We are a service company that repairs injection moulds and dies at our customers' works, and we build our own equipment. The tools are too heavy to move, so the welder must come to them. We need a mobile pulsed laser welder with an articulated arm. The operator aims it by hand, locks it, then steers the weld by motor while he watches it enlarged through eyepieces. It must weld edges and cavities from many angles.

It plugs into the customer's socket and needs no water on site. Rooms reach 30 °C, and floors are hard but seldom level. It is a class 4 laser under IEC 60825-1, with a stop within the operator's reach. The laser's wear parts must be changed on site without realigning its mirrors.

This is a premium product. Our shop is a sheet-metal and machining works. It buys no moulds or dies for so few machines, and two fitters assemble each one with a single hoist.

| Need | Target or limit |
|---|---|
| Machines a year | 60 |
| Supply | 3 × 400 V, 16 A; 8 kW at most |
| Mean laser power | 150 W |
| Mass | 360 kg at most |
| Doorway to pass | 1,000 mm |
| Parked length and height | 1,600 and 1,800 mm at most |
| Focus beyond the machine's foremost point, at mid-lift | 1,000 mm |
| Motor travel, fore-and-aft and across | 100 mm each |
| Motor lift at full reach | 700 mm |
| Motor speed at the focus | 20 mm/s |
| Force at the eyepieces with no joint slipping | 50 N |
| Tilt without falling, any arm position | 10° |

## Design

**What pulls against what**

The focus must stand a metre ahead of a machine that still passes a doorway and doesn't fall over. That asks for a short, heavy cabinet and a light arm. The laser decides how light the arm can be, so I start there.

A lamp-pumped Nd:YAG rod turns roughly 3% of the lamp's power into light. For 150 W I need 5 kW at the lamp. I take a 6 kW lamp, which should give 180 W. Its charger draws 7 kW and the water pump 0.37 kW, so 0.63 kW of the 8 kW is left for controls and motors.

**A laser that is also the forearm**

The laser could stay in the cabinet and send its light through a fibre. The arm would be light, but the fibre's core would limit how small the spot can be, and its end faces would have to survive every trip. I put the laser in the forearm instead: a 120 mm aluminium tube with 4 mm wall, holding mirrors, pump chamber, shutter and expander on one bench. From there only mirrors lead the beam to the lens.

The price is weight. With the head, the forearm pulls about 89 Nm at the elbow. A gas spring could balance that with the arm's root level. But the root tilts 18° for the lift, and with the forearm raised 31.5° the pull then changes by 89 × (cos 31.5° - cos 49.5°) = 18 Nm. A counterweight stays right at any tilt. I put about 30 kg 303 mm behind the elbow: 30 × 9.81 × 0.303 = 89 Nm. It slides ±15 mm on two rods, which trims ±4.4 Nm.

**Lifting the arm from its root**

Motor slides at the head would be small, but 8 kg there would need 8 × 980 / 303 = 26 kg more counterweight. So the slides lie under the arm and move all of it.

For the lift, a column with 700 mm of stroke and 250 mm of guide stands 950 mm tall. On top of the slides and swivel, at 564 mm, it would reach 1,514 mm before carrying anything. I tilt the whole arm at a shoulder instead. At 1,379 mm from shoulder to focus, 17.3° each way gives 2 × 1,379 × sin 17.3° = 820 mm.

The drawback is that the focus travels on an arc. With the forearm level it lies 162 mm above the shoulder's axis, so at mid-lift each millimetre of lift shifts it 162 / 1,379 = 0.12 mm fore and aft, near the top tan 24° = 0.45 mm, and the beam leans with the arm. The operator corrects this with the slide, watching through the microscope.

*Shoulder.* I estimate forearm, head, counterweight and elbow at 61 kg. Because the forearm is balanced, this acts at the elbow, 399 mm ahead of the shoulder and 458 mm above it. Tilted fully forward, the lever is 399 cos 18° + 458 sin 18° = 521 mm, and the load 312 Nm. The link brings it to some 330 Nm.

A stepper giving 0.9 Nm through a 10:1 gearbox puts 8 Nm on a Tr20 × 4 screw. At 38% efficiency that is 8 × 2π × 0.38 / 0.004 = 4.8 kN, and on a lever of 143 mm, 680 Nm. With the arm fully forward the lever shrinks to 136 mm, which still gives 650 Nm. The screw locks itself, so the lift needs no brake. The tightest bearing is the screw's 3201: its equivalent static load is 0.66 × 4.8 = 3.2 kN, against a rating of about 5.6 kN. The shoulder's two 32007 bearings, at about 50 kN each, are hardly loaded.

*Slides.* About 105 kg rides on the lower one. On a 10° slope that needs 105 × 9.81 × sin 10° = 179 N, plus friction. A 2 Nm stepper on a 5 mm ball screw gives 2 × 2π × 0.72 / 0.005 = 1,800 N.

*Swivels and elbow.* These are moved by hand and held by spring-applied calipers that oil pressure lifts, so a power cut locks them. With 4 kN on each of two pads and a friction of 0.4, they hold about 375 Nm at the lower swivel, 170 Nm at the upper and 230 Nm at the elbow. The lower swivel's crossed-roller ring sees 2 × 330 / 0.124 = 5.3 kN from the overhang, against about 50 kN.

*Link.* This is a 90 × 70 × 5 mm aluminium tube. Its weakest section is the cable window, where the underside is gone. There 61 kg acts on a 247 mm lever: 148 Nm / 10,500 mm³ = 14 MPa, far below the 105 MPa or so at which welded 6061 yields.

**A head that turns and keeps the weld in view**

Four hand-set joints follow the forearm, with a 45° mirror at each corner. The microscope looks down the same path through a dichroic mirror. Its two channels lie 22 mm apart and are 12 mm wide, so the two joints between it and the lens need a 34 mm clear bore. The other two use the same pivot. Each joint is a hollow brass pivot in a slit aluminium housing. A sprung screw keeps about 4 Nm of drag, so the head doesn't drop when released, and a lever clamps the joint with about 30 Nm. Both figures need a test.

The microscope stands in a round seat, where a finger-tight screw alone would let it turn at well under 50 N sideways. A 4 mm pin in the seat's floor, 20.5 mm off the axis, takes the 50 × 0.26 = 13 Nm. That is 13 / 0.0205 = 630 N. It acts at most 6.25 mm above the middle of the 5 mm floor and so tilts the pin too: 630 / (4 × 5) + 6 × 630 × 6.25 / (4 × 5²) = 268 MPa at the hole's edge. 6061-T6 yields at about 276 MPa. That leaves 3%, before the pin's press fit and chamfer, so it isn't shown to hold: the seat needs a thicker floor, worked out with both. The bought tube is drilled to fit over the pin.

**Water and current through four joints**

Lamp cable, two hoses, signals, gas and earth run inside the arm, where they can't catch on a mould. A tight place is the 38 mm throat under the upper swivel. The lines are 14, 10, 10, 8, 6 and 4 mm thick and fill 512 / 1,444 = 35% of it. Below it the disc is hollowed to a bell, so that the lamp cable can turn upward on a 45 mm radius. That is 3.2 times its thickness, which its maker has to confirm. A brake hose loops outside to the elbow.

**Sixty a year without tooling**

The cabinet's frame is 40 mm square steel tube welded to a 15 mm chassis plate. That plate carries the charger, capacitors, tank and pump low down. Two rails are skimmed after welding, so that the slides' bed lies level. Covers are 2 mm steel, laser-cut and folded. The flared corner guards would need moulds, so they are printed in PA12 with 3 mm walls.

Cast arm parts would need patterns. I turn and mill them from 6061 and weld only foot, link and swivel housing, whose bearing seats are bored afterwards. Shoulder cheeks and levers are laser-cut steel plate with machined bores. Motors, guides, bearings, calipers, optics and all controls but one interface board are bought.

The power units go in first, then the slides as one bench-built unit, the shoulder, covers and link. The elbow with its counterweight comes down on the hoist. The laser's bench, with its mirrors, slides into its tube from the front, before the head goes on, and the pump chamber follows through a side window. For a lamp change, a side cover comes off and the whole pump chamber slides out sideways, while the mirrors stay on their posts.

A two-channel safety relay watches two stops, the key, a room interlock, doors and forearm covers. It cuts the charger, drops the shutter and lets the brakes close.

**Against the brief**

- Sixty a year: not costed, and the fitters' hours per machine have yet to be worked out. Bench and accessory rail count on profiles from stock, since a special section would need a die.
- Supply: 3 × 400 V and 8 kW, provided that both low-voltage supplies never run full together; to be measured, and the charger capped if they do.
- Laser power: 180 W expected, to be tested.
- Cooling: 6 kW into 8 l/min warms the water by 11 K. The exchanger is rated at 6 kW, with no margin, so 30 °C is to be tested, after working out the water's temperature from the exchanger's and fans' data. Couplings for an outside chiller are the fallback, but the brief grants only a socket: if the water is too warm, the exchanger must grow.
- Mass: met as drawn, 320 kg, with 40 kg left for legs and heavier castors (steps 1 and 4 below). The castors are for 150 kg each: missed. On an uneven floor one front castor, with the arm stretched out over its corner, can bear more than half, over 160 kg. Heavier ones must be chosen, and that share worked out and tested.
- Doorway: met with the arm straight ahead, 890 mm with wheels swung outward, 730 mm over the guards.
- Parked size: about 1,400 × 1,580 mm by estimate, to be tested. The pose has to be worked out: folded straight back with the head level, the forearm takes 85 + 303 + 980 + 266 = 1,634 mm.
- Reach: met with the forearm level, 1,100 mm with the slide as drawn and 1,024 mm with it fully back.
- Edges and cavities: the objective turns 180° and tilts 40° each way, with 118 mm free under its cap; which cavities that reaches is to be tested on moulds.
- Travel: met, 120 and 110 mm between switches.
- Lift: met, 820 mm.
- Speed: met by both slides, and by the lift at full reach, at 25 mm/s or more. Missed by the lift with the arm drawn in: at 1.1° a second it falls below 20 mm/s once the focus is nearer than about 1,040 mm to the shoulder (step 3 below).
- 50 N at the eyepieces: the arm's brakes hold, with 50 × 1.8 = 90 Nm at the lower swivel, 57 Nm more on a 10° slope, and 50 × 1.3 = 65 Nm at the other two. The pin in the microscope's seat needs the thicker floor first. The worst head joint sees about 19 Nm against an estimated 30 Nm, to be tested.
- Tilt: about 12° at full reach by estimate, to be tested.
- Wear parts without realignment: the chamber returns to the same faces; to be tested.
- Stop and class 4 safeguards: fitted, with one stop on the forearm, about 510 mm from the eyepieces; warning labels aren't in the model yet; conformity to be tested.

Two weak spots remain. At full reach about 250 N on the eyepieces would lift the rear wheels, so the arm is no handrail. And at full tilt the arm's foot comes within about 4 mm of the ring round its boot and, with both slides at their ends, about 1 mm of the scoop behind it, which needs more than a pinch warning.

The model below still lacks these six changes, and mustn't be released without them:

1. Add fold-out legs at the front, and a switch that keeps the arm's brakes shut until they are down. Their length has to be worked out for a person leaning on the eyepieces; past the touch screen they would cost reach.
2. Set the arm's foot higher and make the scoop behind it wider, with a flatter back that clears the heat exchanger, until ring and scoop both leave a finger the 25 mm of ISO 13854. The boot must grow with the foot.
3. Run the lift's stepper faster with the arm drawn in. The speed has to be worked out for the nearest focus in use, with torque left for the load.
4. Fit heavier castors, chosen for the largest share that one of them can bear.
5. Thicken the floor of the microscope's seat, worked out with the pin's press fit and chamfer.
6. Add the laser's warning labels.

design.py (build123d, millimetres) builds the pieces and their assembly, and ends with product, the parts list, where each made piece names the folder of its shop programs. Its other words: bodies: what moves as one, the first standing still; joins: how the copies of a body hold; joints: a tree, each at 0 in the pose drawn; stops: copies that meet at the end of a range; loops: pins that close a linkage; couples: gears, screws, belts and cables; cables: drawn only; order: each copy with the way it comes from, and how far; show: about six seconds of the product at work; beside: lies by the product; slings: cloth or cord fast to two bodies; yearly: how many are made in a year; spec: the ratings, loads, sizes and flows of such a product; drives: what moves each axis; tools: tool points with their payload; unit: two parts of one bought reducer or screw; tolerances: datums, sizes and fits that matter, by piece. Part 1 of 5:

FILE: design.py
"""Mobile pulsed Nd:YAG laser welder: a cabinet on castors, a motorised X-Y-Z foot, and a braked, counterweighted arm whose forearm is the laser."""

from collections import defaultdict
from contextlib import contextmanager
from math import acos, asin, atan, cos, degrees, radians, sin, sqrt, tan

from build123d import *


# ---------------------------------------------------------------- Sizes

# Cabinet
REAR, FRONT, HALF = -418, 178, 306  # outer skin
SKIN, GAP = 2, 2  # panel thickness, seam between panels
DECK, HOOD, SILL = 800, 920, 751  # deck, hood top, top of the doors
HOOD_END, SLOPE_END, BAND = -248, -68, 47
SLOPE = degrees(atan((HOOD - DECK) / (SLOPE_END - HOOD_END)))
BAND_KNEE, BAND_FOOT = HOOD_END - 14, SLOPE_END - 15
DOOR_OUT, DOOR_END, BULGE_END, BULGE_FOOT = HALF + 40, 92, -98, -36
BULGE_TOP, BULGE_LOW, DOOR_LOW, NOTCH_X, NOTCH_Z = 738, 168, 177, -327, 353
LATCH = (-364, 473)
VENT_PITCH, VENT_WIDTH, VENT_FROM, VENT_TO = 19.5, 10, 30, 258
SIDE_SLOTS, SIDE_SLOT_PITCH = 10, 16
REAR_INLETS, FRONT_INLETS = (*range(250, 440, 20), *range(510, 600, 20)), range(230, 360, 20)
RING_X, RING_R, RING_INNER, RING_T, RING_SCREWS, RING_SEAM = 22, 197, 178, 3, 188, -100
SCOOP_R, SCOOP_HALF = 210, 62
BOOT_T, BOOT_R, BOOT_HOLE, BOOT_EYE = 1.5, RING_R - 1, 184, 5
FOLD_X, FOLD_R, FOLD_PITCH, FOLD_BEND, FOLD_LOW, FOLD_CRESTS = 27, 168, 9.5, 4, 803, (819, 830, 837)
BOOT_COLLAR_R, BOOT_COLLAR_T = 82, 2
HORN, HORN_LEAN = (-398, 172), 35
SOCKET_X, SOCKET_Y = -138, 235
BAR, BAR_D, BRACKET_T = (-453, 796), 32, 15
BRACKET_SCREWS = (749, 768)
GUARD_WALL, GUARD_WIDE = 3, 365
FRONT_GUARD = dict(corner=(FRONT, HALF), along=82, across=66, out=47, top=368, knee=203, low=163)
REAR_GUARD = dict(corner=(REAR - SKIN, DOOR_OUT), along=91, across=106, out=35, top=NOTCH_Z - 1, knee=180, low=156)
GUARD_SCREWS = (270, 344)
SCREEN_EDGE, SCREEN_SLOPE, SCREEN_T, SCREEN_SCREWS = 796, 36, 4, [(y, z) for y in (-60, 60) for z in (712, 736)]
SCREEN_LEAD = (170, 698)
GRIP_Y, GRIP_Z = -250, (490, 590)
CASTORS = [(188, -326, 150), (188, 326, 180), (-404, -326, 80), (-404, 326, 225)]  # pivot, and the way the wheels trail
WHEEL_D, TRAIL, STEM_D, LOCK_Z = 150, 38, 20, 230

# Frame
CHASSIS, FLOOR = 187, 202
TUBE, TUBE_WALL, TUBE_R, LUG_T = 40, 5, 7, 8
POST_Y, REAR_POST, FRONT_POST = HALF - SKIN - TUBE / 2, REAR + SKIN + TUBE / 2, FRONT - SKIN - TUBE / 2
LOW_RAIL, TOP_RAIL, BED_RAIL, COOLER_RAIL, SKIM = 394, 730, -240, -195, 0.5
RAIL_SCREW_Y, BED_SCREW_Y, VENT_FEET, DOOR_SWITCH_X = 235, (-150, -80, 80, 150), (-310, -130), 20
TONGUES, TONGUE_H, TONGUE_LAP, DOOR_SWING = (290, 620), 140, 14, 12
PANEL_SCREWS, DOOR_SCREWS, VENT_SCREW, HOOD_SCREW, BAND_SCREW = (260, 400, 700), (400, 700), 830, 897, 775
PLATE_LOW, PLATE_TOP, PLATE_SCREWS = 495, 705, (520, 660)
PLATE_X, PLATE_T = REAR_POST + TUBE / 2, 4
PLATE_FACE = PLATE_X + PLATE_T
KEYPAD_Z, KEYPAD_SCREWS = 660, [(y, z) for y in (-102, 102) for z in (-42, 42)]
REAR_FITTINGS = {"Emergency stop": (240, 848, 22), "Key switch": (190, 848, 22), "Main switch": (-234, 841, 22), "Mains gland": (-200, 478, 20), "Gas inlet": (200, 478, 20), "Pedal socket": (140, 478, 20),
                 "Chiller inlet": (-163, 478, 20), "Chiller outlet": (-128, 478, 20), "Interlock socket": (90, 478, 20), "Emission lamp": (130, 848, 22)}

# Units in the cabinet: x, y, turn, length, width, height
BAY = {"Charger": (-57, -210, 0, 340, 150, 150), "Capacitor bank": (-75, 185, 0, 330, 164, 168), "Pulse switch": (60, 40, 0, 170, 110, 100), "Brake pump": (50, -75, 0, 150, 100, 130),
       "Lamp fuse": (-105, 84, 0, 70, 32, 50), "Dump relay": (-210, 84, 0, 60, 32, 70), "Tank": (-348, -130, 90, 220, 120, 240), "Water pump": (-348, 92, -90, 150, 104, 116), "Water filter": (-310, 218, 0, 80, 80, 220)}
# On the electrics plate: y, z, height, width, depth
CONTROLS = {"Breaker": (-245, 640, 85, 54, 70), "Branch breakers": (-173, 640, 85, 81, 70), "Contactor": (-105, 640, 80, 45, 85), "Drive supply": (-48, 622, 125, 60, 88), "Logic supply": (6, 622, 125, 40, 88),
            "Safety relay": (41, 634, 100, 23, 88), "PLC": (102, 634, 100, 90, 62), "Gas valve": (205, 520, 14, 40, 44), "Earth bar": (-50, 520, 10, 68, 12)}
DRIVERS, DRIVER_SIZE = [(y, 626) for y in (170, 210, 250)], (118, 34, 76)
EAR, EAR_T = 15, 3
BOARD_AT, BOARD_SIZE, BOARD_HOLES, STANDOFF = (-196, 534), (160, 70), [(x, y) for x in (-75, 75) for y in (-30, 30)], 10
BOARD_PLUGS = {1: (-58, 22), 2: (-14, 22), 3: (-56, -22), 4: (-32, -22), 5: (-8, -22), 6: (39, -22), 7: (60, 22), 8: (31, 22)}
EARTH_STUDS = {"Electrics plate": (PLATE_X, -104, 522), "Rear panel": (REAR, -70, 472), "Front panel": (FRONT, -240, 300), "Hood": (REAR, 0, HOOD_SCREW), "Right door": (REAR - SKIN, -324, 472), "Left door": (REAR - SKIN, 324, 472)}
CHASSIS_EARTH, CLINCH_HOLE = (-269, -50), 5.4
COOLER_X, COOLER_SIZE, FAN_Y, FAN_D, FAN_H, FAN_PCD = -300, (170, 430, 80), 95, 172, 51, 162
BAFFLE_X, BAFFLE_T, CHIMNEY, HOSE_X = -163, 1.5, 255.5, -243  # cables and hoses pass the baffle beside the exchanger
CHIMNEY_L, CHIMNEY_W = 120, 15
TRAY_Z, TRAY_TO, TRAY_HALF, TRAY_LIP, TRAY_DRAIN, FLOOR_DRAIN = 720, -278, 240, 14, (-292, -215), (-270, -284)
UNDER_BED, CLEAT_T, CLEAT_SCREWS, GUIDE_D = 350, 12, (-20, 20), 64

# X and Y slides
TURRET_X, X_RANGE, Y_RANGE = 34, (-76, 46), (-56, 56)  # between the buffers; the switches trip 1 mm earlier and leave 120 x 110
BED_T, TABLE_T, GUIDE_H, SEAT_DEEP = 15, 15, 30, 2.5  # rails and drives lie in milled seats
BED_LOW = LOW_RAIL + TUBE / 2 - SKIM
BED_TOP = BED_LOW + BED_T - SEAT_DEEP
X_TOP = BED_TOP + GUIDE_H + TABLE_T - SEAT_DEEP
Y_TOP = X_TOP + GUIDE_H + TABLE_T
RAIL_LENGTH, RAIL_HOLES = 304, range(-120, 121, 60)  # size 20 profile rail
CARRIAGE_AT, CARRIAGE_HOLES = 52, [(a, b) for a in (-18, 18) for b in (-16, 16)]
X_GAUGE, Y_GAUGE = 115, 70
TABLE_FRONT, X_TABLE_REAR, X_TABLE_HALF, Y_TABLE_REAR, Y_TABLE_HALF = 93, -220, 160, -127, 95
SCREW_H, SCREW_OFF, Y_NUT_AT = 32, 49, 45  # ball screw above its plate, beside the table
BLOCK_L, BLOCK_HALF, BLOCK_FOOT, RETAINER_T, BUFFER_T, NUT_FLANGE, NUT_BODY, TAIL_L = 56, 30, 42, 4, 10, 10, 32, 20
NUT_FROM = BLOCK_L + RETAINER_T + BUFFER_T
MOTOR_HOLES = [(a, b) for a in (-23.57, 23.57) for b in (-23.57, 23.57)]  # NEMA 23 flange, also on the lift's gearbox
RETAINER_HOLES = [(a, b) for a in (-19, 19) for b in (-19, 19)]
FOOT_HOLES, TAIL_HOLES, ARM_HOLES = [(x, y) for x in (12, 44) for y in (-36, 36)], (-24, 24), [(x, -SCREW_OFF - 16) for x in (-8, 8)]
NUT_PCD, SENSOR_EAR = 38, 16

# Swivel and shoulder
SWIVEL_RANGE, SHOULDER_RANGE, SHOULDER_TRIP = 60, 18, 17.3  # between the switches the focus rises 820 mm
RING_LOW, RING_H, INNER_PCD, OUTER_PCD = Y_TOP - 4, 22, 97, 148  # crossed-roller ring RU124
DISC_T, SHIM_T, CABLE_BORE = 10, 2, 68
SECTOR_LOW, SECTOR_R, SECTOR_HALF, STOP_R, STOP_D = RING_LOW + RING_H + SHIM_T, 125, 72, 96, 16
TURRET_LOW, TURRET_T, TURRET_HALF, TURRET_REAR = SECTOR_LOW + DISC_T, 20, 58, -66
CHEEK_T, CHEEK_REBATE, CHEEK_SCREWS, CHEEK_PINS, CHEEK_PIN_D = 20, 1, (-30, 0, 26), (-54, 42), 8
SHOULDER_Z, LEVER, LEVER_T = 790, 150, 15
SHAFT_COLLAR, SHAFT_SEAT, SHAFT_END = 41, 61, 90  # half lengths of the pivot shaft
LEVER_BORE = 36
LIFT_RATIO, LIFT_ROTOR_D, LIFT_ROTOR_X = 10, 38, (-84, -64)  # the planetary gearbox, and the stepper's rotor behind it
Z_MOTOR_X, TRUNNION_X, Z_STROKE, Z_NUT_L = -136, -108, (-46, 47), 40
LEVER_EDGE = Vector(-30.7, -70)  # the spot on the lever's rear edge that the two switches see
Z_SENSORS = [(round(p.X), round(SHOULDER_Z + p.Y)) for p in (LEVER_EDGE.rotate(Axis.Z, a) for a in (-SHOULDER_TRIP, SHOULDER_TRIP))]
STOP_WASHER_T, STOP_BOSS = 6, 2
BUNDLE_X, BUNDLE_Z = 88, (588, 700)  # where the arm's lines pass the end of the lift screw
BRIDGE_X, BRIDGE_T, BRIDGE_HALF, BRIDGE_WALL, BRIDGE_FOOT, SLEEVE_D = 73, 2.5, 28, 5, 8, 7
BRIDGE_SCREWS = (-15, 15)
ROCKER_LOW, ROCKER_T, ROCKER_R, ROCKER_FLAT, LEVER_SCREWS = 831, 10, 90, 70, (-30, 30)
CALIPER_EAR, CALIPER_HOLES, CALIPER_PORT = 31, (-12, 12), (19, -20)

# Lower link
FOOT_LOW, FOOT_T, FOOT_R, FOOT_BORE, FOOT_SCREW_Y = ROCKER_LOW + ROCKER_T, 25, 104, (40, 60), 75
LINK_ANGLE, LINK_W, LINK_H, LINK_WALL = 34, 90, 70, 5
SWIVEL_X, HOUSING_LOW, HOUSING_H, HOUSING_R, HOUSING_FLAT = 418, 1048, 62, 65, 47
LINK_RISE = HOUSING_LOW + 19 - FOOT_LOW - FOOT_T
LINK_L = LINK_RISE / sin(radians(LINK_ANGLE))
LINK_X = SWIVEL_X - HOUSING_FLAT - LINK_RISE / tan(radians(LINK_ANGLE))
STAY_EYES, STAY_Z, ROD_END = (56, 296), 10, 36
WINDOW_FROM, TROUGH_KNEE, TROUGH_BEND, TROUGH_DEEP, TROUGH_SCREWS = 222, 240, -48, 39, [(186, y) for y in (-18, 18)]
CLEVIS_PIN, CLEVIS_T, CLEVIS_SCREWS = (-72, 34), 15, [(-44, y) for y in (-12, 12)]

# Upper swivel and elbow
YAW, YAW_LIMITS, PITCH, PITCH_LIMITS = 10, (-100, 135), 30.5, (-25, 31.5)  # to the left it turns further, to stow the forearm over the cabinet
SPINDLE_LOW, SPINDLE_H, SPINDLE_BORE, SPINDLE_PCD, SWIVEL_DISC_R, SWIVEL_PIN_R = HOUSING_LOW + 14, 78, 40, 50, 61, 54
SWIVEL_SHIM, SWIVEL_BEARINGS = 1, (43, 14)  # the bearings' lower faces in the housing
BELL_D, BELL_DEEP, BELL_LIP = 62, 20, 6  # the recess under the swivel disc in which the lines turn up into the spindle
SPINDLE_D = 59.96  # 60 f6: it slides into the cones with no force on their rollers, and leaves a gap for retaining compound
ELBOW_AHEAD, ELBOW_Z = 15, 1248
NECK = ELBOW_Z - SPINDLE_LOW - SPINDLE_H
CORE_R, CORE_T, CHANNEL = 84, 26, 18
MOUTH = (-23, 32)  # the channel's lips stay under the collar, or too near it for a finger
NECK_SCREWS, CORE_SCREWS = [(x, y) for x in (-35, 35) for y in (-14, 14)], (110, 160, 205)
DOME_R, DOME_OUT, DOME_CAP, ELBOW_DISC_R = 86, 100, 90, 79
ELBOW_PIN_R, ELBOW_PIN_AT, CALIPER_AT = 70, 125, 70
COLLAR_FROM, COLLAR_TO, COLLAR_R, COLLAR_SCREWS = 67, 108, 66, [(y, z) for y in (-47, 47) for z in (-16, 16)]
ROD_D, ROD_Y, ROD_FROM, ROD_PAST, ROD_SCREW = 32, 62, 40, 38, 14
DRUM_X, DRUM_UP, DRUM_R, DRUM_WALL, DRUM_OUT, DRUM_CAP = 303, 20, 85, 4, 212, 114
WEIGHT_R, WEIGHT_HALF, WEIGHT_SCREWS, DRUM_TRIM, TRIM_SLOT = 56.5, 157, (-22, 22), 15, 3
CAP_T = 3

# Forearm
BEAM_R, BEAM_WALL, BEAM_FROM, BEAM_TO = 60, 4, 88, 880
TUBE_SEATS, TUBE_SPIGOT = (119, 113), 18  # turned for the collar and bored for the nose
COVER_HALF, COVER_SCREWS, COVER_SCREW_AT, COVER_END_SCREW = 48, (227, 500, 773), 41, 165
END_SCREWS, TOP_SCREWS, TOP_SCREW_AT = (70, 110, 250, 290), (692, 706), 102
COVER_SWITCH_X, ARM_STOP_X = 545, 750
BENCH_TOP, BENCH_FROM, BENCH_TO, BENCH_SCREWS = -42, 120, 836, (180, 620, 810)
LEAD_HOLE, LEAD_ANGLES, BENCH_EARTH = 848, (90, 245, 295), (290, -8)  # to the head, the gas hose and the light
WINDOWS, WINDOW_HALF = ((215, 530), (560, 790)), 31  # the pump chamber comes out through the first
HOLDERS_X, HOLDER_H = (492, 742), 16
ACCESSORY_SIDE = [(8, 0), (8, -2.5), (7, -2.5), (7, -4), (8, -4), (8, -6), (7, -6), (7, -7.5), (8, -7.5), (8, -10)]
IGNITER_X, MIRRORS_X, CHAMBER_X, SHUTTER_X, TERMINAL_X, EXPANDER_X = 180, (245, 590), 395, 548, 627, 720
LAMP_L, LAMP_BOOT, GLAND_T = 240, 34, 6
CHAMBER_L, LAMP_Z, CAVITY_D, CHAMBER_SCREWS = 150, 12, 32, [(y, 6 + z) for y in (-18, 18) for z in (-18, 18)]
CHAMBER_LOW, PORT_X, GASKET_SET = -30, 62, 0.8  # the 1 mm gaskets are squeezed by a fifth
CRADLE_EDGE, CRADLE_LEAD, CRADLE_SCREWS, CRADLE_CLAMPS = -28, 2, (-50, 50), [(x, CHAMBER_LOW + 6) for x in (-40, 40)]
CELL_PCD = 35

# Head
HEAD_X, OBJECTIVE_Z, OBJECTIVE_TILT = 980, -104, 30
KNUCKLE_R, KNUCKLE_CENTRE, KNUCKLE_BACK, HEAD_GAP = 32, 42, 24, 1
HEAD_HALF, HEAD_TOP, HEAD_NECK = 30, 32, 10
HEAD_Y = KNUCKLE_CENTRE + HEAD_GAP + HEAD_HALF
HEAD_LOW = OBJECTIVE_Z + KNUCKLE_CENTRE + HEAD_GAP
NOSE_END = HEAD_X - KNUCKLE_R - HEAD_GAP
HEAD_PIN_R, HEAD_PIN_D, HEAD_PIN_DEEP = 25, 4, 9
CLEAR_D, JOURNAL_D, BACK_BORE, PORT_M = 34, 40, 43, 38  # both channels of the microscope, 22 apart and 12 wide, pass the clear bore
CLAMP_L, SLIT, SLIT_TO, CLAMP_R, CLAMP_FLOOR, LEVER_AT, DRAG_AT, DRAG_SPRINGS = 20, 1.5, -16, 26, 10, 6, 14.5, 2.5
MIRROR_PCD, MIRROR_SIZE, MIRROR_T, MIRROR_GAP, STEREO_BASE = 49, (35, 49.5), 3, 1.6, 22
HEAD_GAS = (22.5, -14, -42)
ROLL_LIMIT, TILT_LIMITS, TURN_LIMITS, OBJECTIVE_LIMIT = 90, (-45, 33), (0, 180), 40
SEAT_H, SEAT_SCREWS, SEAT_PIN_R, POD_SCREWS = 14, (-21, 21), 20.5, [(y, 23) for y in (-11, 11)]
POD_KNEE, POD_SLOPE = (160, 34), 43
PORT_THREAD = [(CLEAR_D / 2, -8), (PORT_M / 2 - 0.7, -8), (PORT_M / 2, -7.3), (PORT_M / 2, -2), (PORT_M / 2 - 0.8, -2), (PORT_M / 2 - 0.8, 0)]  # M38 x 1 with its relief
BARREL_L, BARREL_R, BARREL_RINGS, LENS_AT, FOCUS, LENS_CAP_R, LENS_CAP_L = 32, 28, (20, 26), 10, 150, 25.5, 10

TIGHT = 0.03  # interference of bearing seats and pins

# Metric screws: pitch, clearance hole, cap head, counterbore; button head and its height
THREAD = {3: (0.5, 3.4, 5.5, 6.5), 4: (0.7, 4.5, 7, 8), 5: (0.8, 5.5, 8.5, 10), 6: (1, 6.6, 10, 11), 8: (1.25, 9, 13, 15), 10: (1.5, 11, 16, 18), 12: (1.75, 13.5, 18, 20)}
BUTTON = {3: (5.7, 1.65), 4: (7.6, 2.2), 5: (9.5, 2.75), 6: (10.5, 3.3)}

# ---------------------------------------------------------------- Features

X, Y, Z = Vector(1, 0, 0), Vector(0, 1, 0), Vector(0, 0, 1)
CUT = Mode.SUBTRACT


def across(axis, at):
    """The plane square to an axis; its coordinates are y, z across X; x, z across Y; x, y across Z."""
    return Plane(axis * at, x_dir=Y if axis == X else X, z_dir=-Y if axis == Y else axis)


def polar(r, angle):
    return (r * cos(radians(angle)), r * sin(radians(angle)))


def circle_of(pcd, count, first=0):
    return [polar(pcd / 2, first + 360 * k / count) for k in range(count)]


def on(axis, at, spots):
    """Spots of the plane across an axis, as points."""
    return [across(axis, at).from_local_coords(spot) for spot in spots]


def figure(plane, *corners):
    """A polygon; a third number rounds that corner."""
    with BuildSketch() as sketch:
        Polygon(*[c[:2] for c in corners], align=None)
        for u, v, r in (c for c in corners if len(c) == 3):
            fillet(sketch.vertices().sort_by_distance((u, v, 0))[0], r)
    return plane * sketch.sketch


def prism(axis, a, b, *corners, mode=Mode.ADD):
    extrude(figure(across(axis, a), *corners), amount=abs(b - a), dir=axis * (b - a), mode=mode)


def slab(axis, a, b, u0, u1, v0, v1, r=0, mode=Mode.ADD):
    prism(axis, a, b, *[(u, v, r) if r else (u, v) for u, v in ((u0, v0), (u1, v0), (u1, v1), (u0, v1))], mode=mode)


def pegs(axis, a, b, d, spots=((0, 0),), mode=Mode.ADD):
    with BuildSketch(across(axis, a)) as sketch:
        with Locations(*spots):
            Circle(d / 2)
    extrude(sketch.sketch, amount=abs(b - a), dir=axis * (b - a), mode=mode)


def slots(plane, depth, width, *spans):
    """Round-ended slots from one point to another, cut both ways from the plane."""
    with BuildSketch(plane) as sketch:
        for a, b in spans:
            SlotCenterPoint((Vector(a) + Vector(b)) / 2, b, width)
    extrude(sketch.sketch, amount=depth, both=True, mode=CUT)


def groove(axis, a, b, r, start, end, pin):
    """The arc groove in which a stop pin runs."""
    with BuildSketch(across(axis, a)) as sketch:
        with BuildLine() as arc:
            CenterArc((0, 0), r, start, end - start)
        SlotArc(arc.edge(), pin + 0.4)
    extrude(sketch.sketch, amount=abs(b - a), dir=axis * (b - a), mode=CUT)


def turned(axis, *corners):
    """Revolves a half section of (radius, place along the axis)."""
    plane = Plane((0, 0, 0), x_dir=Y if axis == X else X, z_dir=(Y if axis == X else X).cross(axis))
    revolve(figure(plane, *corners), Axis((0, 0, 0), axis))


def hole(points, along, d, depth, kind="drill", blind=False, sink=0, pitch=0):
    """Holes from points on a face. A blind one that is tapped or reamed has its drilled pilot beyond; a seat has a lead-in."""
    r, sink = d / 2, d + 1 if kind == "seat" else sink
    side = [(sink / 2, 0), (r, sink / 2 - r)] if sink else [(r, 0)]
    pilot, past = ((d - pitch) / 2, 2 * pitch) if kind == "tap" else (r - 0.1, 0.6) if kind == "ream" else (r, 0)
    floor = [(pilot, depth)] * bool(past) + [(pilot, depth + past)] * bool(past) + [(0, depth + past + pilot * tan(radians(31)))] if blind else [(0, depth)]
    tool = Solid.revolve(figure(Plane.XZ, (0, 0), *side, (r, depth), *floor).face(), 360, Axis.Z)
    add([Plane(p, z_dir=along) * tool for p in points], mode=CUT)


def drilled(points, along, d, depth, blind=False):
    hole(points, along, d, depth, blind=blind)


def cleared(points, along, m, depth, sunk=False):
    hole(points, along, THREAD[m][1], depth, sink=2.24 * m if sunk else 0)


def counterbored(points, along, m, depth, deep):
    hole(points, along, THREAD[m][3], deep, "flat")
    hole(points, along, THREAD[m][1], depth)


def tapped(points, along, m, depth, blind=False, pitch=None):
    hole(points, along, m, depth, "tap", blind, pitch=pitch or THREAD[m][0])


def reamed(points, along, d, depth, blind=False):
    hole(points, along, d, depth, "ream", blind)


def seat(point, along, d, depth):
    hole([point], along, d, depth, "seat")


def slit(plane, span, deep):
    """A saw cut that lies on the plane and ends at its y axis."""
    extrude(figure(plane, (0, span[0]), (deep, span[0]), (deep, span[1]), (0, span[1])), amount=SLIT, dir=plane.z_dir, mode=CUT)


def folded(t, inside, *faces):
    """Sheet of thickness t from the faces of its outer skin. Each face is bent from the first one that shares an edge with it, at an inner radius of t; other shared edges are open seams."""
    faces = [[Vector(p) for p in face] for face in faces]
    turns = [sum((a.cross(b) for a, b in zip(f, f[1:] + f[:1])), Vector()).normalized() for f in faces]
    faces = [f if n.dot(f[0] - Vector(inside)) > 0 else f[::-1] for f, n in zip(faces, turns)]
    normals = [n if n.dot(f[0] - Vector(inside)) > 0 else -n for f, n in zip(faces, turns)]
    skins, bends = [Face(Wire.make_polygon(f)) for f in faces], {}
    for j, face in enumerate(faces):
        for i, (a, b) in ((i, e) for i in range(j) for e in zip(face, face[1:] + face[:1]) if e[0] in faces[i] and e[1] in faces[i]):
            way, angle = (b - a).normalized(), acos(min(normals[i].dot(normals[j]), 1))
            inward = {j: normals[j].cross(way), i: way.cross(normals[i])}
            outer = inward[j].dot(normals[i]) < 0
            back = t * tan(angle / 2) + 0.25 if j in bends else t * (1 + outer) * tan(angle / 2)
            bends.setdefault(j, (i, a, way, inward, back, outer, angle))
            for k, u in inward.items():
                p, q = a - way * 3 * back, b + way * 3 * back
                skins[k] = skins[k].cut(Face(Wire.make_polygon([p - u, q - u, q + u * back, p + u * back]))).faces().sort_by(SortBy.AREA)[-1]
    for skin, normal in zip(skins, normals):
        extrude(skin, amount=t, dir=-normal)
    for j, (i, a, way, inward, back, outer, angle) in bends.items():
        spans = [[(v.center() - a).dot(way) for v in skins[k].vertices() if abs((v.center() - a).dot(u) - back) < 1e-4] for k, u in inward.items()]
        p, q = (a + inward[i] * back + way * s for s in (max(map(min, spans)), min(map(max, spans))))
        end = Face(Wire.make_polygon([p, q, q - normals[i] * t, p - normals[i] * t]))
        revolve(end, Axis(p + normals[i] * (-2 * t if outer else t), normals[i].cross(normals[j])), degrees(angle))


def box_tube(axis, a, b, w=TUBE, h=TUBE, wall=TUBE_WALL, r=TUBE_R):
    slab(axis, a, b, -w / 2, w / 2, -h / 2, h / 2, r)
    slab(axis, a, b, wall - w / 2, w / 2 - wall, wall - h / 2, h / 2 - wall, r - wall, CUT)


def sleeve(axis, a, b, bore, outside):
    turned(axis, (bore / 2, a), (outside / 2, a), (outside / 2, b), (bore / 2, b))


def facing(at, z, x=None):
    """A place whose z axis points along z."""
    return Plane(at, z_dir=z, x_dir=x).location


def flat(place, points):
    return [(p.X, p.Y) for p in ((place * Pos(*q)).position for q in points)]


# ---------------------------------------------------------------- Frames

TURRET = Pos(TURRET_X, 0, 0)
LINK = Pos(LINK_X, 0, FOOT_LOW + FOOT_T) * Rot(0, -LINK_ANGLE, 0)
HOUSING = Pos(SWIVEL_X, 0, HOUSING_LOW)
SPINDLE = Pos(SWIVEL_X, 0, SPINDLE_LOW) * Rot(0, 0, YAW)
CORE = SPINDLE * Pos(ELBOW_AHEAD, 0, SPINDLE_H + NECK)
FOREARM = CORE * Rot(0, -PITCH, 0)
DRUM = FOREARM * Pos(-DRUM_X, 0, DRUM_UP)
WRIST = FOREARM * Pos(HEAD_X, 0, 0)
HEAD = WRIST * Rot(0, PITCH, 0) * Pos(0, HEAD_Y, 0)
OBJECTIVE = HEAD * Pos(0, -KNUCKLE_R - HEAD_GAP - KNUCKLE_CENTRE, OBJECTIVE_Z) * Rot(0, OBJECTIVE_TILT, 0)
POD = Pos(POD_KNEE[0], -14, POD_KNEE[1]) * Rot(0, POD_SLOPE, 0)
ON_SLOPE = Pos(HOOD_END, 0, HOOD) * Rot(0, SLOPE, 0)
SCREEN = Pos(FRONT, 0, SCREEN_EDGE) * Rot(0, SCREEN_SLOPE, 0)
Z_DRIVE = TURRET * Pos(Z_MOTOR_X, 0, SHOULDER_Z - LEVER)
X_MIDDLE = TURRET_X + sum(X_RANGE) / 2


def nut_at(travel):
    return NUT_FROM - travel[0]


def tail_at(travel):
    return NUT_FROM + travel[1] - travel[0] + NUT_FLANGE + NUT_BODY + BUFFER_T


def sensors_at(travel):
    return (NUT_FROM + NUT_FLANGE + 1, tail_at(travel) - BUFFER_T - 1)


def drive_frame(place, travel):
    """Where the motor's face lies when the nut block is at this place."""
    return place * Pos(-nut_at(travel) - NUT_FLANGE - NUT_BODY / 2, 0, 0)


X_NUT, Y_NUT = Pos(0, X_TABLE_HALF + SCREW_OFF, 0), Pos(Y_TABLE_REAR - SCREW_OFF, Y_NUT_AT, 0) * Rot(0, 0, 90)
X_RAILS = [Pos(X_MIDDLE, y, 0) for y in (-X_GAUGE, X_GAUGE)]
Y_RAILS = [Pos(x, 0, 0) * Rot(0, 0, 90) for x in (-Y_GAUGE, Y_GAUGE)]
X_CARRIAGES = [Pos(x, y, 0) for y in (-X_GAUGE, X_GAUGE) for x in (-CARRIAGE_AT, CARRIAGE_AT)]
Y_CARRIAGES = [rail * Pos(x, 0, 0) for rail in Y_RAILS for x in (-CARRIAGE_AT, CARRIAGE_AT)]
SWIVEL_STOPS = [polar(STOP_R, side * (180 - SECTOR_HALF - SWIVEL_RANGE - degrees(asin(STOP_D / 2 / STOP_R)))) for side in (-1, 1)]
RING_SPOTS = [(RING_X + x, y) for x, y in circle_of(2 * RING_SCREWS, 6, 0)[1:]]


def spots_of(places, spots):
    return [spot for place in places for spot in flat(place, spots)]


def ears(length):
    return [(side * (length + EAR) / 2, 0) for side in (-1, 1)]


def bay_place(name):
    x, y, turn = BAY[name][:3]
    return Pos(x, y, FLOOR) * Rot(0, 0, turn)


def plate_place(y, z):
    return facing((PLATE_FACE, y, z), X, Z)


def control_ears():
    return [(y, z + s) for y, z, length in [c[:3] for c in CONTROLS.values()] + [(*d, DRIVER_SIZE[0]) for d in DRIVERS] for s, _ in ears(length)]


def outrigger_end(guard):
    """How far the chassis reaches into a guard."""
    x = guard["corner"][0]
    return x + (1 if x > 0 else -1) * (guard["out"] - 14)


def drive_seats(rails, nut, travel, thickness):
    """A plate's channels for two rails and its rebate for a ball screw drive, with their tapped holes. Their walls set all three parallel."""
    drive, floor = drive_frame(nut, travel), thickness - SEAT_DEEP
    for place, a, b in [(rail, -10.05, 10.05) for rail in rails] + [(drive, -BLOCK_FOOT, 2 * BLOCK_FOOT)]:
        prism(Z, floor, thickness, *flat(place, [(-500, a), (500, a), (500, b), (-500, b)]), mode=CUT)
    tapped(on(Z, floor, spots_of(rails, [(x, 0) for x in RAIL_HOLES])), -Z, 5, floor)
    tapped(on(Z, floor, flat(drive, FOOT_HOLES + [(tail_at(travel) + TAIL_L / 2, y) for y in TAIL_HOLES])), -Z, 6, floor)
    tapped(on(Z, floor, flat(drive, [(x, SENSOR_EAR) for x in sensors_at(travel)])), -Z, 3, floor)


# ---------------------------------------------------------------- Frame and covers


def make_chassis():
    edge, front, rear, wide = HALF - SKIN, outrigger_end(FRONT_GUARD), outrigger_end(REAR_GUARD), GUARD_WIDE - 9
    half = [(FRONT - SKIN, 246), (front, 246), (front, wide, 8), (DOOR_END + 10, wide), (DOOR_END + 10, edge), (NOTCH_X - 8, edge), (NOTCH_X - 8, wide), (rear, wide, 8), (rear, 246), (REAR + SKIN, 246)]
    with BuildPart() as part:
        prism(Z, CHASSIS, FLOOR, *half, *[(c[0], -c[1], *c[2:]) for c in half[::-1]])
        drilled(on(Z, FLOOR, [c[:2] for c in CASTORS]), -Z, STEM_D + 0.5, FLOOR - CHASSIS)
        drilled([(*FLOOR_DRAIN, FLOOR)], -Z, 12, FLOOR - CHASSIS)
        tapped(on(Z, FLOOR, [spot for name in BAY for spot in flat(bay_place(name), ears(BAY[name][3]))]), -Z, 6, FLOOR - CHASSIS)
        tapped(on(Z, FLOOR, [CHASSIS_EARTH]), -Z, 5, FLOOR - CHASSIS)
        for x, way in ((front, -X), (rear, X)):
            tapped([(x, side * y, CHASSIS + 6) for side in (-1, 1) for y in GUARD_SCREWS], way, 5, 9, True)
    return part.part


def make_belly_pan():
    y, low, ends, lean = HALF - SKIN, 98, (-266, 40), 62
    with BuildPart() as part:
        folded(3, (0, 0, CHASSIS), [(x, s * y, low) for x, s in zip(ends + ends[::-1], (-1, -1, 1, 1))],
               *[[(ends[0], s * y, low), (ends[1], s * y, low), (ends[1] + lean, s * y, CHASSIS), (ends[0] - lean, s * y, CHASSIS)] for s in (-1, 1)])
    return part.part


def make_rear_post():
    with BuildPart() as part:
        box_tube(Z, FLOOR, HOOD - 6)
        tapped([(-TUBE / 2, 0, z) for z in (*PANEL_SCREWS, *BRACKET_SCREWS, VENT_SCREW, HOOD_SCREW)], X, 5, TUBE_WALL)
        tapped([(TUBE / 2, 0, z) for z in PLATE_SCREWS], -X, 5, TUBE_WALL)
    return part.part


def make_front_post():
    with BuildPart() as part:
        box_tube(Z, FLOOR, DECK - 6)
        tapped([(TUBE / 2, 0, z) for z in (*DOOR_SCREWS, BAND_SCREW)], -X, 5, TUBE_WALL)
    return part.part


def make_side_rail():
    with BuildPart() as part:
        box_tube(X, REAR_POST + TUBE / 2, FRONT_POST - TUBE / 2)
    return part.part


def make_top_rail():
    with BuildPart() as part:
        box_tube(X, REAR_POST + TUBE / 2, FRONT_POST - TUBE / 2)
        tapped([(x, 0, TUBE / 2) for x in VENT_FEET], -Z, 5, TUBE_WALL)
        tapped([(DOOR_SWITCH_X, TUBE / 2, 0)], -Y, 12, TUBE, pitch=1)  # the door's switch
    return part.part


def make_bed_rail():  # its top is skimmed after welding
    with BuildPart() as part:
        box_tube(Y, TUBE / 2 - POST_Y, POST_Y - TUBE / 2)
        split(bisect_by=across(Z, TUBE / 2 - SKIM), keep=Keep.BOTTOM)
        tapped([(0, y, TUBE / 2 - SKIM) for y in BED_SCREW_Y], -Z, 5, TUBE_WALL - SKIM)
        tapped([(TUBE / 2, y, 0) for y in CLEAT_SCREWS], -X, 5, TUBE_WALL)
    return part.part


def make_cross_rail():
    with BuildPart() as part:
        box_tube(Y, TUBE / 2 - POST_Y, POST_Y - TUBE / 2)
        tapped([(0, y, TUBE / 2) for y in (-RAIL_SCREW_Y, RAIL_SCREW_Y)], -Z, 5, TUBE_WALL)
    return part.part


def make_latch_lug():
    with BuildPart() as part:
        prism(Z, 0, LUG_T, (PLATE_X - LATCH[0], -15), (16, -15, 5), (16, 15, 5), (PLATE_X - LATCH[0], 15))
        tapped([(0, 0, LUG_T)], -Z, 8, LUG_T)
    return part.part


def make_drip_tray():  # keeps a leak of the exchanger off the electrics; its corners are welded shut
    corners = [(PLATE_X, -TRAY_HALF), (TRAY_TO, -TRAY_HALF), (TRAY_TO, TRAY_HALF), (PLATE_X, TRAY_HALF)]
    lips = [[(*a, TRAY_Z), (*b, TRAY_Z), (*b, TRAY_Z + TRAY_LIP), (*a, TRAY_Z + TRAY_LIP)] for a, b in zip(corners, corners[1:] + corners[:1])]
    with BuildPart() as part:
        folded(SKIN, (COOLER_X, 0, TRAY_Z + 5), [(*c, TRAY_Z) for c in corners], *lips)
        drilled([(*TRAY_DRAIN, TRAY_Z + SKIN)], -Z, 12, SKIN)
    return part.part


def cooler_screws():
    return [(x, y) for x in (REAR_POST, COOLER_RAIL) for y in (-RAIL_SCREW_Y, RAIL_SCREW_Y)]


def make_baffle():  # shuts the fans' warm side off from the cabinet
    low, inner, wide = TOP_RAIL + TUBE / 2, POST_Y - TUBE / 2, HALF - SKIN - 1
    top, scoop = HOOD - (BAFFLE_X - HOOD_END) * tan(radians(SLOPE)) - 3, sqrt(SCOOP_R**2 - (RING_X - BAFFLE_X) ** 2) + 2
    floor = [(BAFFLE_X, inner + 6), (PLATE_X + 1, inner + 6), (PLATE_X + 1, inner - 1), (REAR + SKIN + 1, inner - 1)]
    wall = [(inner + 6, low), (inner + 6, low + 5), (wide, low + 5), (wide, top), (scoop, top), (scoop, DECK - 6)]
    with BuildPart() as part:
        folded(BAFFLE_T, (COOLER_X, 0, DECK), [(x, s * y, low) for s in (1, -1) for x, y in floor[::s]], [(BAFFLE_X, s * y, z) for s in (1, -1) for y, z in wall[::s]])
        slab(Z, low, low + BAFFLE_T, PLATE_X, COOLER_RAIL - TUBE / 2, 5 - COOLER_SIZE[1] / 2, COOLER_SIZE[1] / 2 - 5, 5, CUT)
        slots(across(Z, low), BAFFLE_T, CHIMNEY_W, *[((HOSE_X - CHIMNEY_L, y), (HOSE_X, y)) for y in (-CHIMNEY, CHIMNEY)])
        cleared(on(Z, low + BAFFLE_T, cooler_screws()), -Z, 5, BAFFLE_T)
    return part.part


def scoop_section():
    """The round scoop where it cuts the hood's slope, in the slope's plane: centre and half length."""
    return (RING_X - HOOD_END) / cos(radians(SLOPE)), SCOOP_R / cos(radians(SLOPE))


def make_hood():
    low = HOOD - BAND + 1
    top = [(REAR, -HALF, HOOD), (HOOD_END, -HALF, HOOD), (HOOD_END, HALF, HOOD), (REAR, HALF, HOOD)]
    slope = [(HOOD_END, -HALF, HOOD), (SLOPE_END, -HALF, DECK), (SLOPE_END, HALF, DECK), (HOOD_END, HALF, HOOD)]
    bands = [[(REAR, y, HOOD), (HOOD_END, y, HOOD), (BAND_KNEE, y, low), (REAR, y, low)] for y in (-HALF, HALF)]
    skirts = [[(HOOD_END, y, HOOD), (SLOPE_END, y, DECK), (SLOPE_END, y, DECK - BAND), (BAND_FOOT, y, DECK - BAND), (BAND_KNEE, y, low)] for y in (-HALF, HALF)]
    back = [(REAR, -HALF, HOOD), (REAR, HALF, HOOD), (REAR, HALF, low), (REAR, -HALF, low)]
    with BuildPart() as part:
        folded(SKIN, (-300, 0, DECK), top, slope, *bands, *skirts, back)
        with BuildSketch(Plane(ON_SLOPE)):
            with Locations((scoop_section()[0], 0)):
                Ellipse(scoop_section()[1], SCOOP_R)
        extrude(amount=-SKIN, mode=CUT)
        slots(across(Z, HOOD), SKIN, VENT_WIDTH, *[((x, s * VENT_FROM), (x, s * VENT_TO)) for x in (HOOD_END - 20 - k * VENT_PITCH for k in range(7)) for s in (-1, 1)])
        slots(Plane(ON_SLOPE), SKIN, VENT_WIDTH, *[((34 + k * VENT_PITCH, s * y), (34 + k * VENT_PITCH, s * VENT_TO)) for k, y in enumerate((VENT_FROM, VENT_FROM, 80, 122)) for s in (-1, 1)])
        drilled([(ON_SLOPE * Pos((SOCKET_X - HOOD_END) / cos(radians(SLOPE)), y, 0)).position for y in (-SOCKET_Y, SOCKET_Y)], -Plane(ON_SLOPE).z_dir, 20.4, SKIN)
        cleared([(HORN[0] - 6, y, HOOD) for y in (-HORN[1], HORN[1])], -Z, 5, SKIN)
        cleared([(REAR, y, HOOD_SCREW) for y in (-POST_Y, POST_Y)], X, 5, SKIN)
        drilled([EARTH_STUDS["Hood"]], X, 5, SKIN)
    return part.part


def make_deck():
    top = [(SLOPE_END, -HALF, DECK), (FRONT, -HALF, DECK), (FRONT, HALF, DECK), (SLOPE_END, HALF, DECK)]
    with BuildPart() as part:
        folded(SKIN, (0, 0, SILL), top, *[[(SLOPE_END, y, DECK), (FRONT, y, DECK), (FRONT, y, DECK - BAND), (SLOPE_END, y, DECK - BAND)] for y in (-HALF, HALF)])
        pegs(Z, DECK - SKIN, DECK, 2 * RING_R + 5, [(RING_X, 0)])
        with BuildSketch(across(Z, DECK)):  # the scoop stands on this
            with Locations((RING_X, 0)):
                Circle(SCOOP_R - 0.5)
                Rectangle(2 * SCOOP_R, 2 * SCOOP_R, align=(Align.MIN, Align.CENTER), mode=CUT)
        extrude(amount=-SKIN)
        with BuildSketch(across(Z, DECK)):  # the turret's way
            with Locations((RING_X, 0)):
                Circle(RING_INNER)
            with Locations((FRONT + 17, 0)):
                Rectangle(40, 2 * RING_R, mode=CUT)
        extrude(amount=-SKIN, mode=CUT)
        drilled(on(Z, DECK, RING_SPOTS), -Z, CLINCH_HOLE, SKIN)
    return part.part


def make_scoop():
    with BuildPart() as part:
        x, y = polar(SCOOP_R, 180 - SCOOP_HALF)
        wall = Face.revolve(Edge.make_line((RING_X + x, y, DECK), (RING_X + x, y, HOOD)), 2 * SCOOP_HALF, Axis((RING_X, 0, 0), Z))
        wall = (wall & ON_SLOPE * Solid.make_box(400, 500, 200, Plane((0, -250, -200)))).face()
        add(Solid.thicken(wall, SKIN if wall.normal_at().X > 0 else -SKIN))
    return part.part


def make_front_band():
    with BuildPart() as part:
        slab(X, FRONT - SKIN, FRONT, SKIN - HALF + 0.5, HALF - SKIN - 0.5, DECK - BAND, DECK - SKIN, 2)
        cleared([(FRONT, y, BAND_SCREW) for y in (-POST_Y, POST_Y)], -X, 5, SKIN)
    return part.part


def door(side):
    y, out, back, flange = side * HALF, side * DOOR_OUT, REAR - SKIN, side * (POST_Y - 12)
    raised = [(back, out, NOTCH_Z), (NOTCH_X, out, NOTCH_Z), (NOTCH_X, out, BULGE_LOW), (BULGE_END, out, BULGE_LOW), (BULGE_END, out, BULGE_TOP), (back, out, BULGE_TOP)]
    cheek = [(BULGE_END, out, BULGE_LOW), (BULGE_FOOT, y, DOOR_LOW), (BULGE_FOOT, y, SILL), (BULGE_END, out, BULGE_TOP)]
    level = [(BULGE_FOOT, y, DOOR_LOW), (DOOR_END, y, DOOR_LOW), (DOOR_END, y, SILL), (BULGE_FOOT, y, SILL)]
    top = [(back, out, BULGE_TOP), (BULGE_END, out, BULGE_TOP), (BULGE_FOOT, y, SILL), (back, y, SILL)]
    under = [(NOTCH_X, out, BULGE_LOW), (BULGE_END, out, BULGE_LOW), (BULGE_FOOT, y, DOOR_LOW), (NOTCH_X, y, DOOR_LOW)]
    rear = [(back, out, NOTCH_Z), (back, out, BULGE_TOP), (back, y, SILL), (back, y, BULGE_TOP), (back, flange, BULGE_TOP), (back, flange, NOTCH_Z)]
    with BuildPart() as part:
        folded(SKIN, (-200, 0, 450), raised, cheek, level, top, under, rear)
        drilled([(LATCH[0], out, LATCH[1])], -side * Y, 48, SKIN)
        cleared([(back, side * POST_Y, z) for z in DOOR_SCREWS], X, 5, SKIN)
        drilled([EARTH_STUDS["Left door" if side > 0 else "Right door"]], X, 5, SKIN)
    return part.part


def make_right_door():
    return door(-1)


def make_left_door():
    return door(1)


def make_door_tongue():  # hooks behind the front panel
    with BuildPart() as part:
        slab(Y, -SKIN / 2, SKIN / 2, DOOR_END - 24, DOOR_END + GAP + TONGUE_LAP, -TONGUE_H / 2, TONGUE_H / 2, 5)
    return part.part


def vent_panel(side):
    y, back, low, top, flange = side * HALF, REAR - SKIN, TOP_RAIL + TUBE / 2, HOOD - BAND, side * (POST_Y - 12)
    foot = [(x, y, low) for x in (PLATE_X + 4, VENT_FEET[1] + 20)]
    face = [(back, y, SILL + 1), (PLATE_X + 4, y, SILL + 1), *foot, (VENT_FEET[1] + 20, y, SILL + 1), (BAND_FOOT - 5, y, SILL + 1), (BAND_FOOT - 5, y, SILL + 4), (BAND_KNEE - 1, y, top), (back, y, top), (back, y, VENT_SCREW - 36)]
    with BuildPart() as part:
        folded(SKIN, (-300, 0, DECK), face, [(back, y, VENT_SCREW - 36), (back, y, top), (back, flange, top), (back, flange, VENT_SCREW - 36)], foot + [(x, flange, low) for x, _, _ in foot[::-1]])
        slots(across(Y, y), SKIN, 6, *[((x, top - 11), (x + 48, top - 43)) for x in (REAR + 11 + SIDE_SLOT_PITCH * k for k in range(SIDE_SLOTS))])
        cleared([(back, side * POST_Y, VENT_SCREW)], X, 5, SKIN)
        cleared([(x, side * POST_Y, low + SKIN) for x in VENT_FEET], -Z, 5, SKIN)
    return part.part


def make_right_vent_panel():
    return vent_panel(-1)


def make_left_vent_panel():
    return vent_panel(1)


def make_front_panel():
    low = FLOOR + 1
    with BuildPart() as part:
        folded(SKIN, (0, 0, 450), [(FRONT, -HALF, low), (FRONT, HALF, low), (FRONT, HALF, SILL), (FRONT, -HALF, SILL)],
               *[[(FRONT, y, low), (FRONT, y, SILL), (DOOR_END + GAP, y, SILL), (DOOR_END + GAP, y, low)] for y in (-HALF, HALF)])
        cleared(on(X, FRONT, [(y, z) for y in (-POST_Y, POST_Y) for z in DOOR_SCREWS] + [(GRIP_Y, z) for z in GRIP_Z]), -X, 5, SKIN)
        slots(across(X, FRONT), SKIN, VENT_WIDTH, *[((s * 20, z), (s * 220, z)) for s in (-1, 1) for z in FRONT_INLETS])
        cleared(on(X, FRONT, SCREEN_SCREWS), -X, 4, SKIN)
        drilled([EARTH_STUDS["Front panel"]], -X, 5, SKIN)
        drilled([(FRONT, *SCREEN_LEAD)], -X, 12, SKIN)
    return part.part


def make_rear_panel():
    with BuildPart() as part:
        slab(X, REAR, REAR + SKIN, 2 * SKIN - HALF, HALF - 2 * SKIN, FLOOR + 1, HOOD - BAND, 2)
        slots(across(X, REAR), SKIN, VENT_WIDTH, *[((s * 20, z), (s * 220, z)) for s in (-1, 1) for z in REAR_INLETS])
        slab(X, REAR, REAR + SKIN, -92, 92, KEYPAD_Z - 36, KEYPAD_Z + 36, 4, CUT)
        for y, z, d in REAR_FITTINGS.values():
            drilled([(REAR, y, z)], X, d + 0.4, SKIN)
        cleared([(REAR, y, z) for y in (-POST_Y, POST_Y) for z in (*PANEL_SCREWS, *BRACKET_SCREWS, VENT_SCREW)], X, 5, SKIN)
        drilled([(REAR, y, KEYPAD_Z + z) for y, z in KEYPAD_SCREWS], X, CLINCH_HOLE, SKIN)
        drilled([EARTH_STUDS["Rear panel"]], X, 5, SKIN)
    return part.part


def make_electrics_plate():
    with BuildPart() as part:
        slab(X, PLATE_X, PLATE_FACE, 8 - HALF, HALF - 8, PLATE_LOW, PLATE_TOP, 5)
        cleared([(PLATE_FACE, y, z) for y in (-POST_Y, POST_Y) for z in PLATE_SCREWS], -X, 5, PLATE_T)
        drilled([(PLATE_FACE, BOARD_AT[0] + y, BOARD_AT[1] + z) for y, z in BOARD_HOLES], -X, 4.2, PLATE_T)
        tapped(on(X, PLATE_FACE, control_ears()), -X, 4, PLATE_T)
        drilled([EARTH_STUDS["Electrics plate"]], X, 5, PLATE_T)
    return part.part

def make_screen_bracket():
    run, drop = polar(140, SCREEN_SLOPE)
    edge = [(FRONT, -80, SCREEN_EDGE), (FRONT, 80, SCREEN_EDGE)]
    with BuildPart() as part:
        folded(SCREEN_T, (FRONT + 20, 0, SCREEN_EDGE - 50), edge + [(FRONT + run, y, SCREEN_EDGE - drop) for y in (80, -80)], edge + [(FRONT, y, SCREEN_EDGE - 96) for y in (80, -80)])
        tapped(on(X, FRONT, SCREEN_SCREWS), X, 4, SCREEN_T)
        cleared([(SCREEN * Pos(110, y, 0)).position for y in (-50, 50)], -Plane(SCREEN).z_dir, 4, SCREEN_T)
    return part.part


def guard(sizes, side):
    """A corner guard that flares out over its castor."""
    (x, y), top, knee, low = sizes["corner"], sizes["top"], sizes["knee"], sizes["low"]
    fore, wall = 1 if x > 0 else -1, GUARD_WALL

    def level(z, inset, reach, wide):
        x0, x1, y0, y1 = x - fore * (sizes["along"] - inset), x + fore * (reach - inset), y - sizes["across"] + inset, wide - inset
        return figure(across(Z, z), (x0, side * y0), (x1, side * y0), (x1, side * y1), (x0, side * y1))

    end, out = outrigger_end(sizes), sizes["out"]
    with BuildPart() as part:
        loft([level(z, 0, *size) for z, size in ((low, (out, GUARD_WIDE)), (knee, (out, GUARD_WIDE)), (top, (wall + 0.5, y + wall + 0.5)))], ruled=True)
        loft([level(z, wall, *size) for z, size in ((low, (out, GUARD_WIDE)), (knee, (out, GUARD_WIDE)), (top, (wall + 0.5, y + wall + 0.5)))], ruled=True, mode=CUT)
        slab(Z, low, top, x + fore * 0.5, x - fore * 200, 0, side * (y + 0.5), mode=CUT)
        spots = [(side * s, CHASSIS + 6) for s in GUARD_SCREWS]
        pegs(X, end, x + fore * (out - 5.5 + wall * (knee > FLOOR)), 16, spots)
        pegs(X, end + fore * 5, x + fore * out, 10.5, spots, CUT)
        cleared(on(X, end, spots), fore * X, 5, 5)
        pegs(X, x, x + fore * out, 14, [(side * CASTORS[1][1], LOCK_Z)], CUT)  # for the castor's lock pedal
    return part.part


def make_right_front_guard():
    return guard(FRONT_GUARD, -1)


def make_left_front_guard():
    return guard(FRONT_GUARD, 1)


def make_right_rear_guard():
    return guard(REAR_GUARD, -1)


def make_left_rear_guard():
    return guard(REAR_GUARD, 1)


def make_horn():
    with BuildPart() as part:
        with BuildSketch(Plane(Rot(0, -HORN_LEAN, 0)).offset(-12)):
            Circle(12)
        extrude(amount=52)
        with BuildSketch(Plane(Rot(0, -HORN_LEAN, 0)).offset(38)) as star:
            Circle(18)
            with PolarLocations(21, 6):
                Circle(6.5, mode=CUT)
            fillet(star.vertices(), 2)
        extrude(amount=12)
        split(bisect_by=Plane.XY, keep=Keep.TOP)
        pegs(Z, 0, 9, 6, [(-6, 0)], CUT)  # heat-set insert
    return part.part


def make_push_bar():
    with BuildPart() as part:
        sleeve(Y, BRACKET_T / 2 - POST_Y, POST_Y - BRACKET_T / 2, BAR_D - 4, BAR_D)
    return part.part


def make_bar_bracket():
    (x, z), (low, high) = BAR, BRACKET_SCREWS
    with BuildPart() as part:
        prism(Y, -BRACKET_T / 2, BRACKET_T / 2, (REAR, low - 8), (REAR, high + 16), (x + 11, z + 14), (x - 14, z - 11), (REAR - 12, low + 8), (REAR - 12, low - 8))
        pegs(Y, -BRACKET_T / 2, BRACKET_T / 2, BAR_D + 4, [BAR])
        drilled([(x, -BRACKET_T / 2, z)], Y, BAR_D - 4, BRACKET_T)
        cleared([(REAR - 12, 0, low)], X, 5, 12)
        counterbored([(x, 0, high)], X, 5, REAR - x, REAR - x - 12)
    return part.part


def make_bar_cap():
    r = BAR_D / 2 - 2
    with BuildPart() as part:
        turned(Z, (0, -45), (r - 1, -45), (r - 0.15, -43), (r - 0.15, 0), (r + 2, 0), (r + 2, 2), (r + 1, 3), (0, 3))
    return part.part


def boot_body(inset):
    """The boot's outside, or its inside, as one solid. Its folds hold 220 mm of cloth; the far ends of the travel draw out 190."""
    out, base = BOOT_T / 2 - inset, DECK - 4 * inset
    levels = [DECK + BOOT_T / 2, *[z for crest in FOLD_CRESTS for z in (crest, FOLD_LOW)], FOOT_LOW - BOOT_T / 2]
    walls = [(FOLD_R - k * FOLD_PITCH + out * (-1) ** k, z + out, FOLD_BEND + (out if z == max(ends) else -out)) for k, ends in enumerate(zip(levels, levels[1:])) for z in ends]
    with BuildPart() as folds:
        turned(Z, (0, base), (FOLD_R + 8, base), (FOLD_R + 8, levels[0] + out), *walls, (0, levels[-1] + out))
    with BuildPart() as part:
        add(Pos(FOLD_X, 0, 0) * folds.part)
        pegs(Z, base, DECK + BOOT_T - inset, 2 * BOOT_R + inset, [(RING_X, 0)])
    return part.part


def make_boot():
    with BuildPart() as part:
        add(boot_body(0))
        add(boot_body(BOOT_T), mode=CUT)
        pegs(Z, FOOT_LOW - BOOT_T - 1, FOOT_LOW, BOOT_HOLE, [(TURRET_X, 0)], CUT)
        pegs(Z, DECK, DECK + BOOT_T, BOOT_EYE, RING_SPOTS, CUT)
    return part.part


def make_boot_collar():  # runs greased between rocker disc and foot, so that the swivel doesn't wring the boot
    with BuildPart() as part:
        sleeve(Z, 0, BOOT_COLLAR_T, 2 * BOOT_COLLAR_R + 0.5, 2 * FOOT_R + 2)
    return part.part


def make_boot_ring():
    with BuildPart() as part:
        pegs(Z, 0, RING_T, 2 * RING_R, [(RING_X, 0)])
        pegs(Z, 0, RING_T, 2 * RING_INNER, [(RING_X, 0)], CUT)
        prism(Z, 0, RING_T, *flat(Pos(RING_X, 0, 0) * Rot(0, 0, RING_SEAM), [(0, -0.5), (RING_R + 1, -0.5), (RING_R + 1, 0.5), (0, 0.5)]), mode=CUT)  # open, to pass round the arm
        cleared(on(Z, RING_T, RING_SPOTS), -Z, 4, RING_T, True)
    return part.part


def make_interface_board():
    with BuildPart() as part:
        slab(Z, 0, 1.6, -BOARD_SIZE[0] / 2, BOARD_SIZE[0] / 2, -BOARD_SIZE[1] / 2, BOARD_SIZE[1] / 2)
        pegs(Z, 0, 1.6, 3.2, BOARD_HOLES, CUT)
    return part.part


# ---------------------------------------------------------------- Slides, swivel and shoulder: all under the deck and the boot


def bed_screws():
    return [(x, y) for x in (BED_RAIL, FRONT_POST) for y in BED_SCREW_Y]


def cable_way(thickness, x, stroke):
    """Room for the cable guide over the whole Y stroke, and over this much of X."""
    r = GUIDE_D / 2 + 3
    slab(Z, 0, thickness, x - stroke / 2 - r, x + stroke / 2 + r, Y_RANGE[0] - r, Y_RANGE[1] + r, r - 5, CUT)


def make_bed():
    with BuildPart() as part:
        slab(Z, 0, BED_T, BED_RAIL - 10, FRONT - SKIN - 1, -260, 260, 8)
        cable_way(BED_T, X_MIDDLE, X_RANGE[1] - X_RANGE[0])
        cleared(on(Z, BED_T, bed_screws()), -Z, 5, BED_T)
        drive_seats(X_RAILS, TURRET * X_NUT, X_RANGE, BED_T)
    return part.part


def make_x_table():
    with BuildPart() as part:
        slab(Z, 0, TABLE_T, X_TABLE_REAR, TABLE_FRONT, -X_TABLE_HALF, X_TABLE_HALF, 8)
        cable_way(TABLE_T, 0, 0)
        counterbored(on(Z, TABLE_T, spots_of(X_CARRIAGES, CARRIAGE_HOLES)), -Z, 5, TABLE_T, 8.5)
        tapped(on(Z, TABLE_T, flat(X_NUT, ARM_HOLES)), -Z, 6, TABLE_T)
        drive_seats(Y_RAILS, Y_NUT, Y_RANGE, TABLE_T)
    return part.part


def make_y_table():
    pocket = Y_TOP - RING_LOW
    with BuildPart() as part:
        slab(Z, 0, TABLE_T, Y_TABLE_REAR, TABLE_FRONT, -Y_TABLE_HALF, Y_TABLE_HALF, 8)
        pegs(Z, 0, TABLE_T, GUIDE_D + 0.4, mode=CUT)
        pegs(Z, TABLE_T - pocket, TABLE_T, 165.2, mode=CUT)  # pilot of the crossed-roller ring
        pegs(Z, TABLE_T - pocket - 1, TABLE_T, 128, mode=CUT)
        counterbored(on(Z, TABLE_T, spots_of(Y_CARRIAGES, CARRIAGE_HOLES)), -Z, 5, TABLE_T, 10.5)
        tapped(on(Z, TABLE_T - pocket, circle_of(OUTER_PCD, 10, 18)), -Z, 5, TABLE_T - pocket)
        tapped(on(Z, TABLE_T, flat(Y_NUT, ARM_HOLES)), -Z, 6, TABLE_T)
        reamed(on(Z, TABLE_T, SWIVEL_STOPS), -Z, STOP_D - TIGHT, TABLE_T)
        tapped([(Y_TABLE_REAR, y, SECTOR_LOW + DISC_T / 2 - CALIPER_EAR - Y_TOP + TABLE_T) for y in CALIPER_HOLES], X, 6, 12, True)
    return part.part


def make_cable_guide():  # hangs in the Y table and carries the cables past the edges of X table and bed
    r, low = GUIDE_D / 2, BED_LOW + 1 - RING_LOW + 1
    with BuildPart() as part:
        turned(Z, (r - 3, low, 2.4), (r, low), (r, 0), (r + 6, 0), (r + 6, 3), (r - 3, 3, 2.4))
    return part.part


def make_cable_cleat():  # the fixed end of the cables' loop; a rubber liner grips them
    with BuildPart() as part:
        slab(X, 0, CLEAT_T, -35, 35, UNDER_BED - 17, LOW_RAIL + 10, 6)
        slab(X, 0, CLEAT_T, -27, 27, UNDER_BED - 8, UNDER_BED + 14, 3, CUT)
        cleared([(CLEAT_T, y, LOW_RAIL) for y in CLEAT_SCREWS], -X, 5, CLEAT_T)
    return part.part
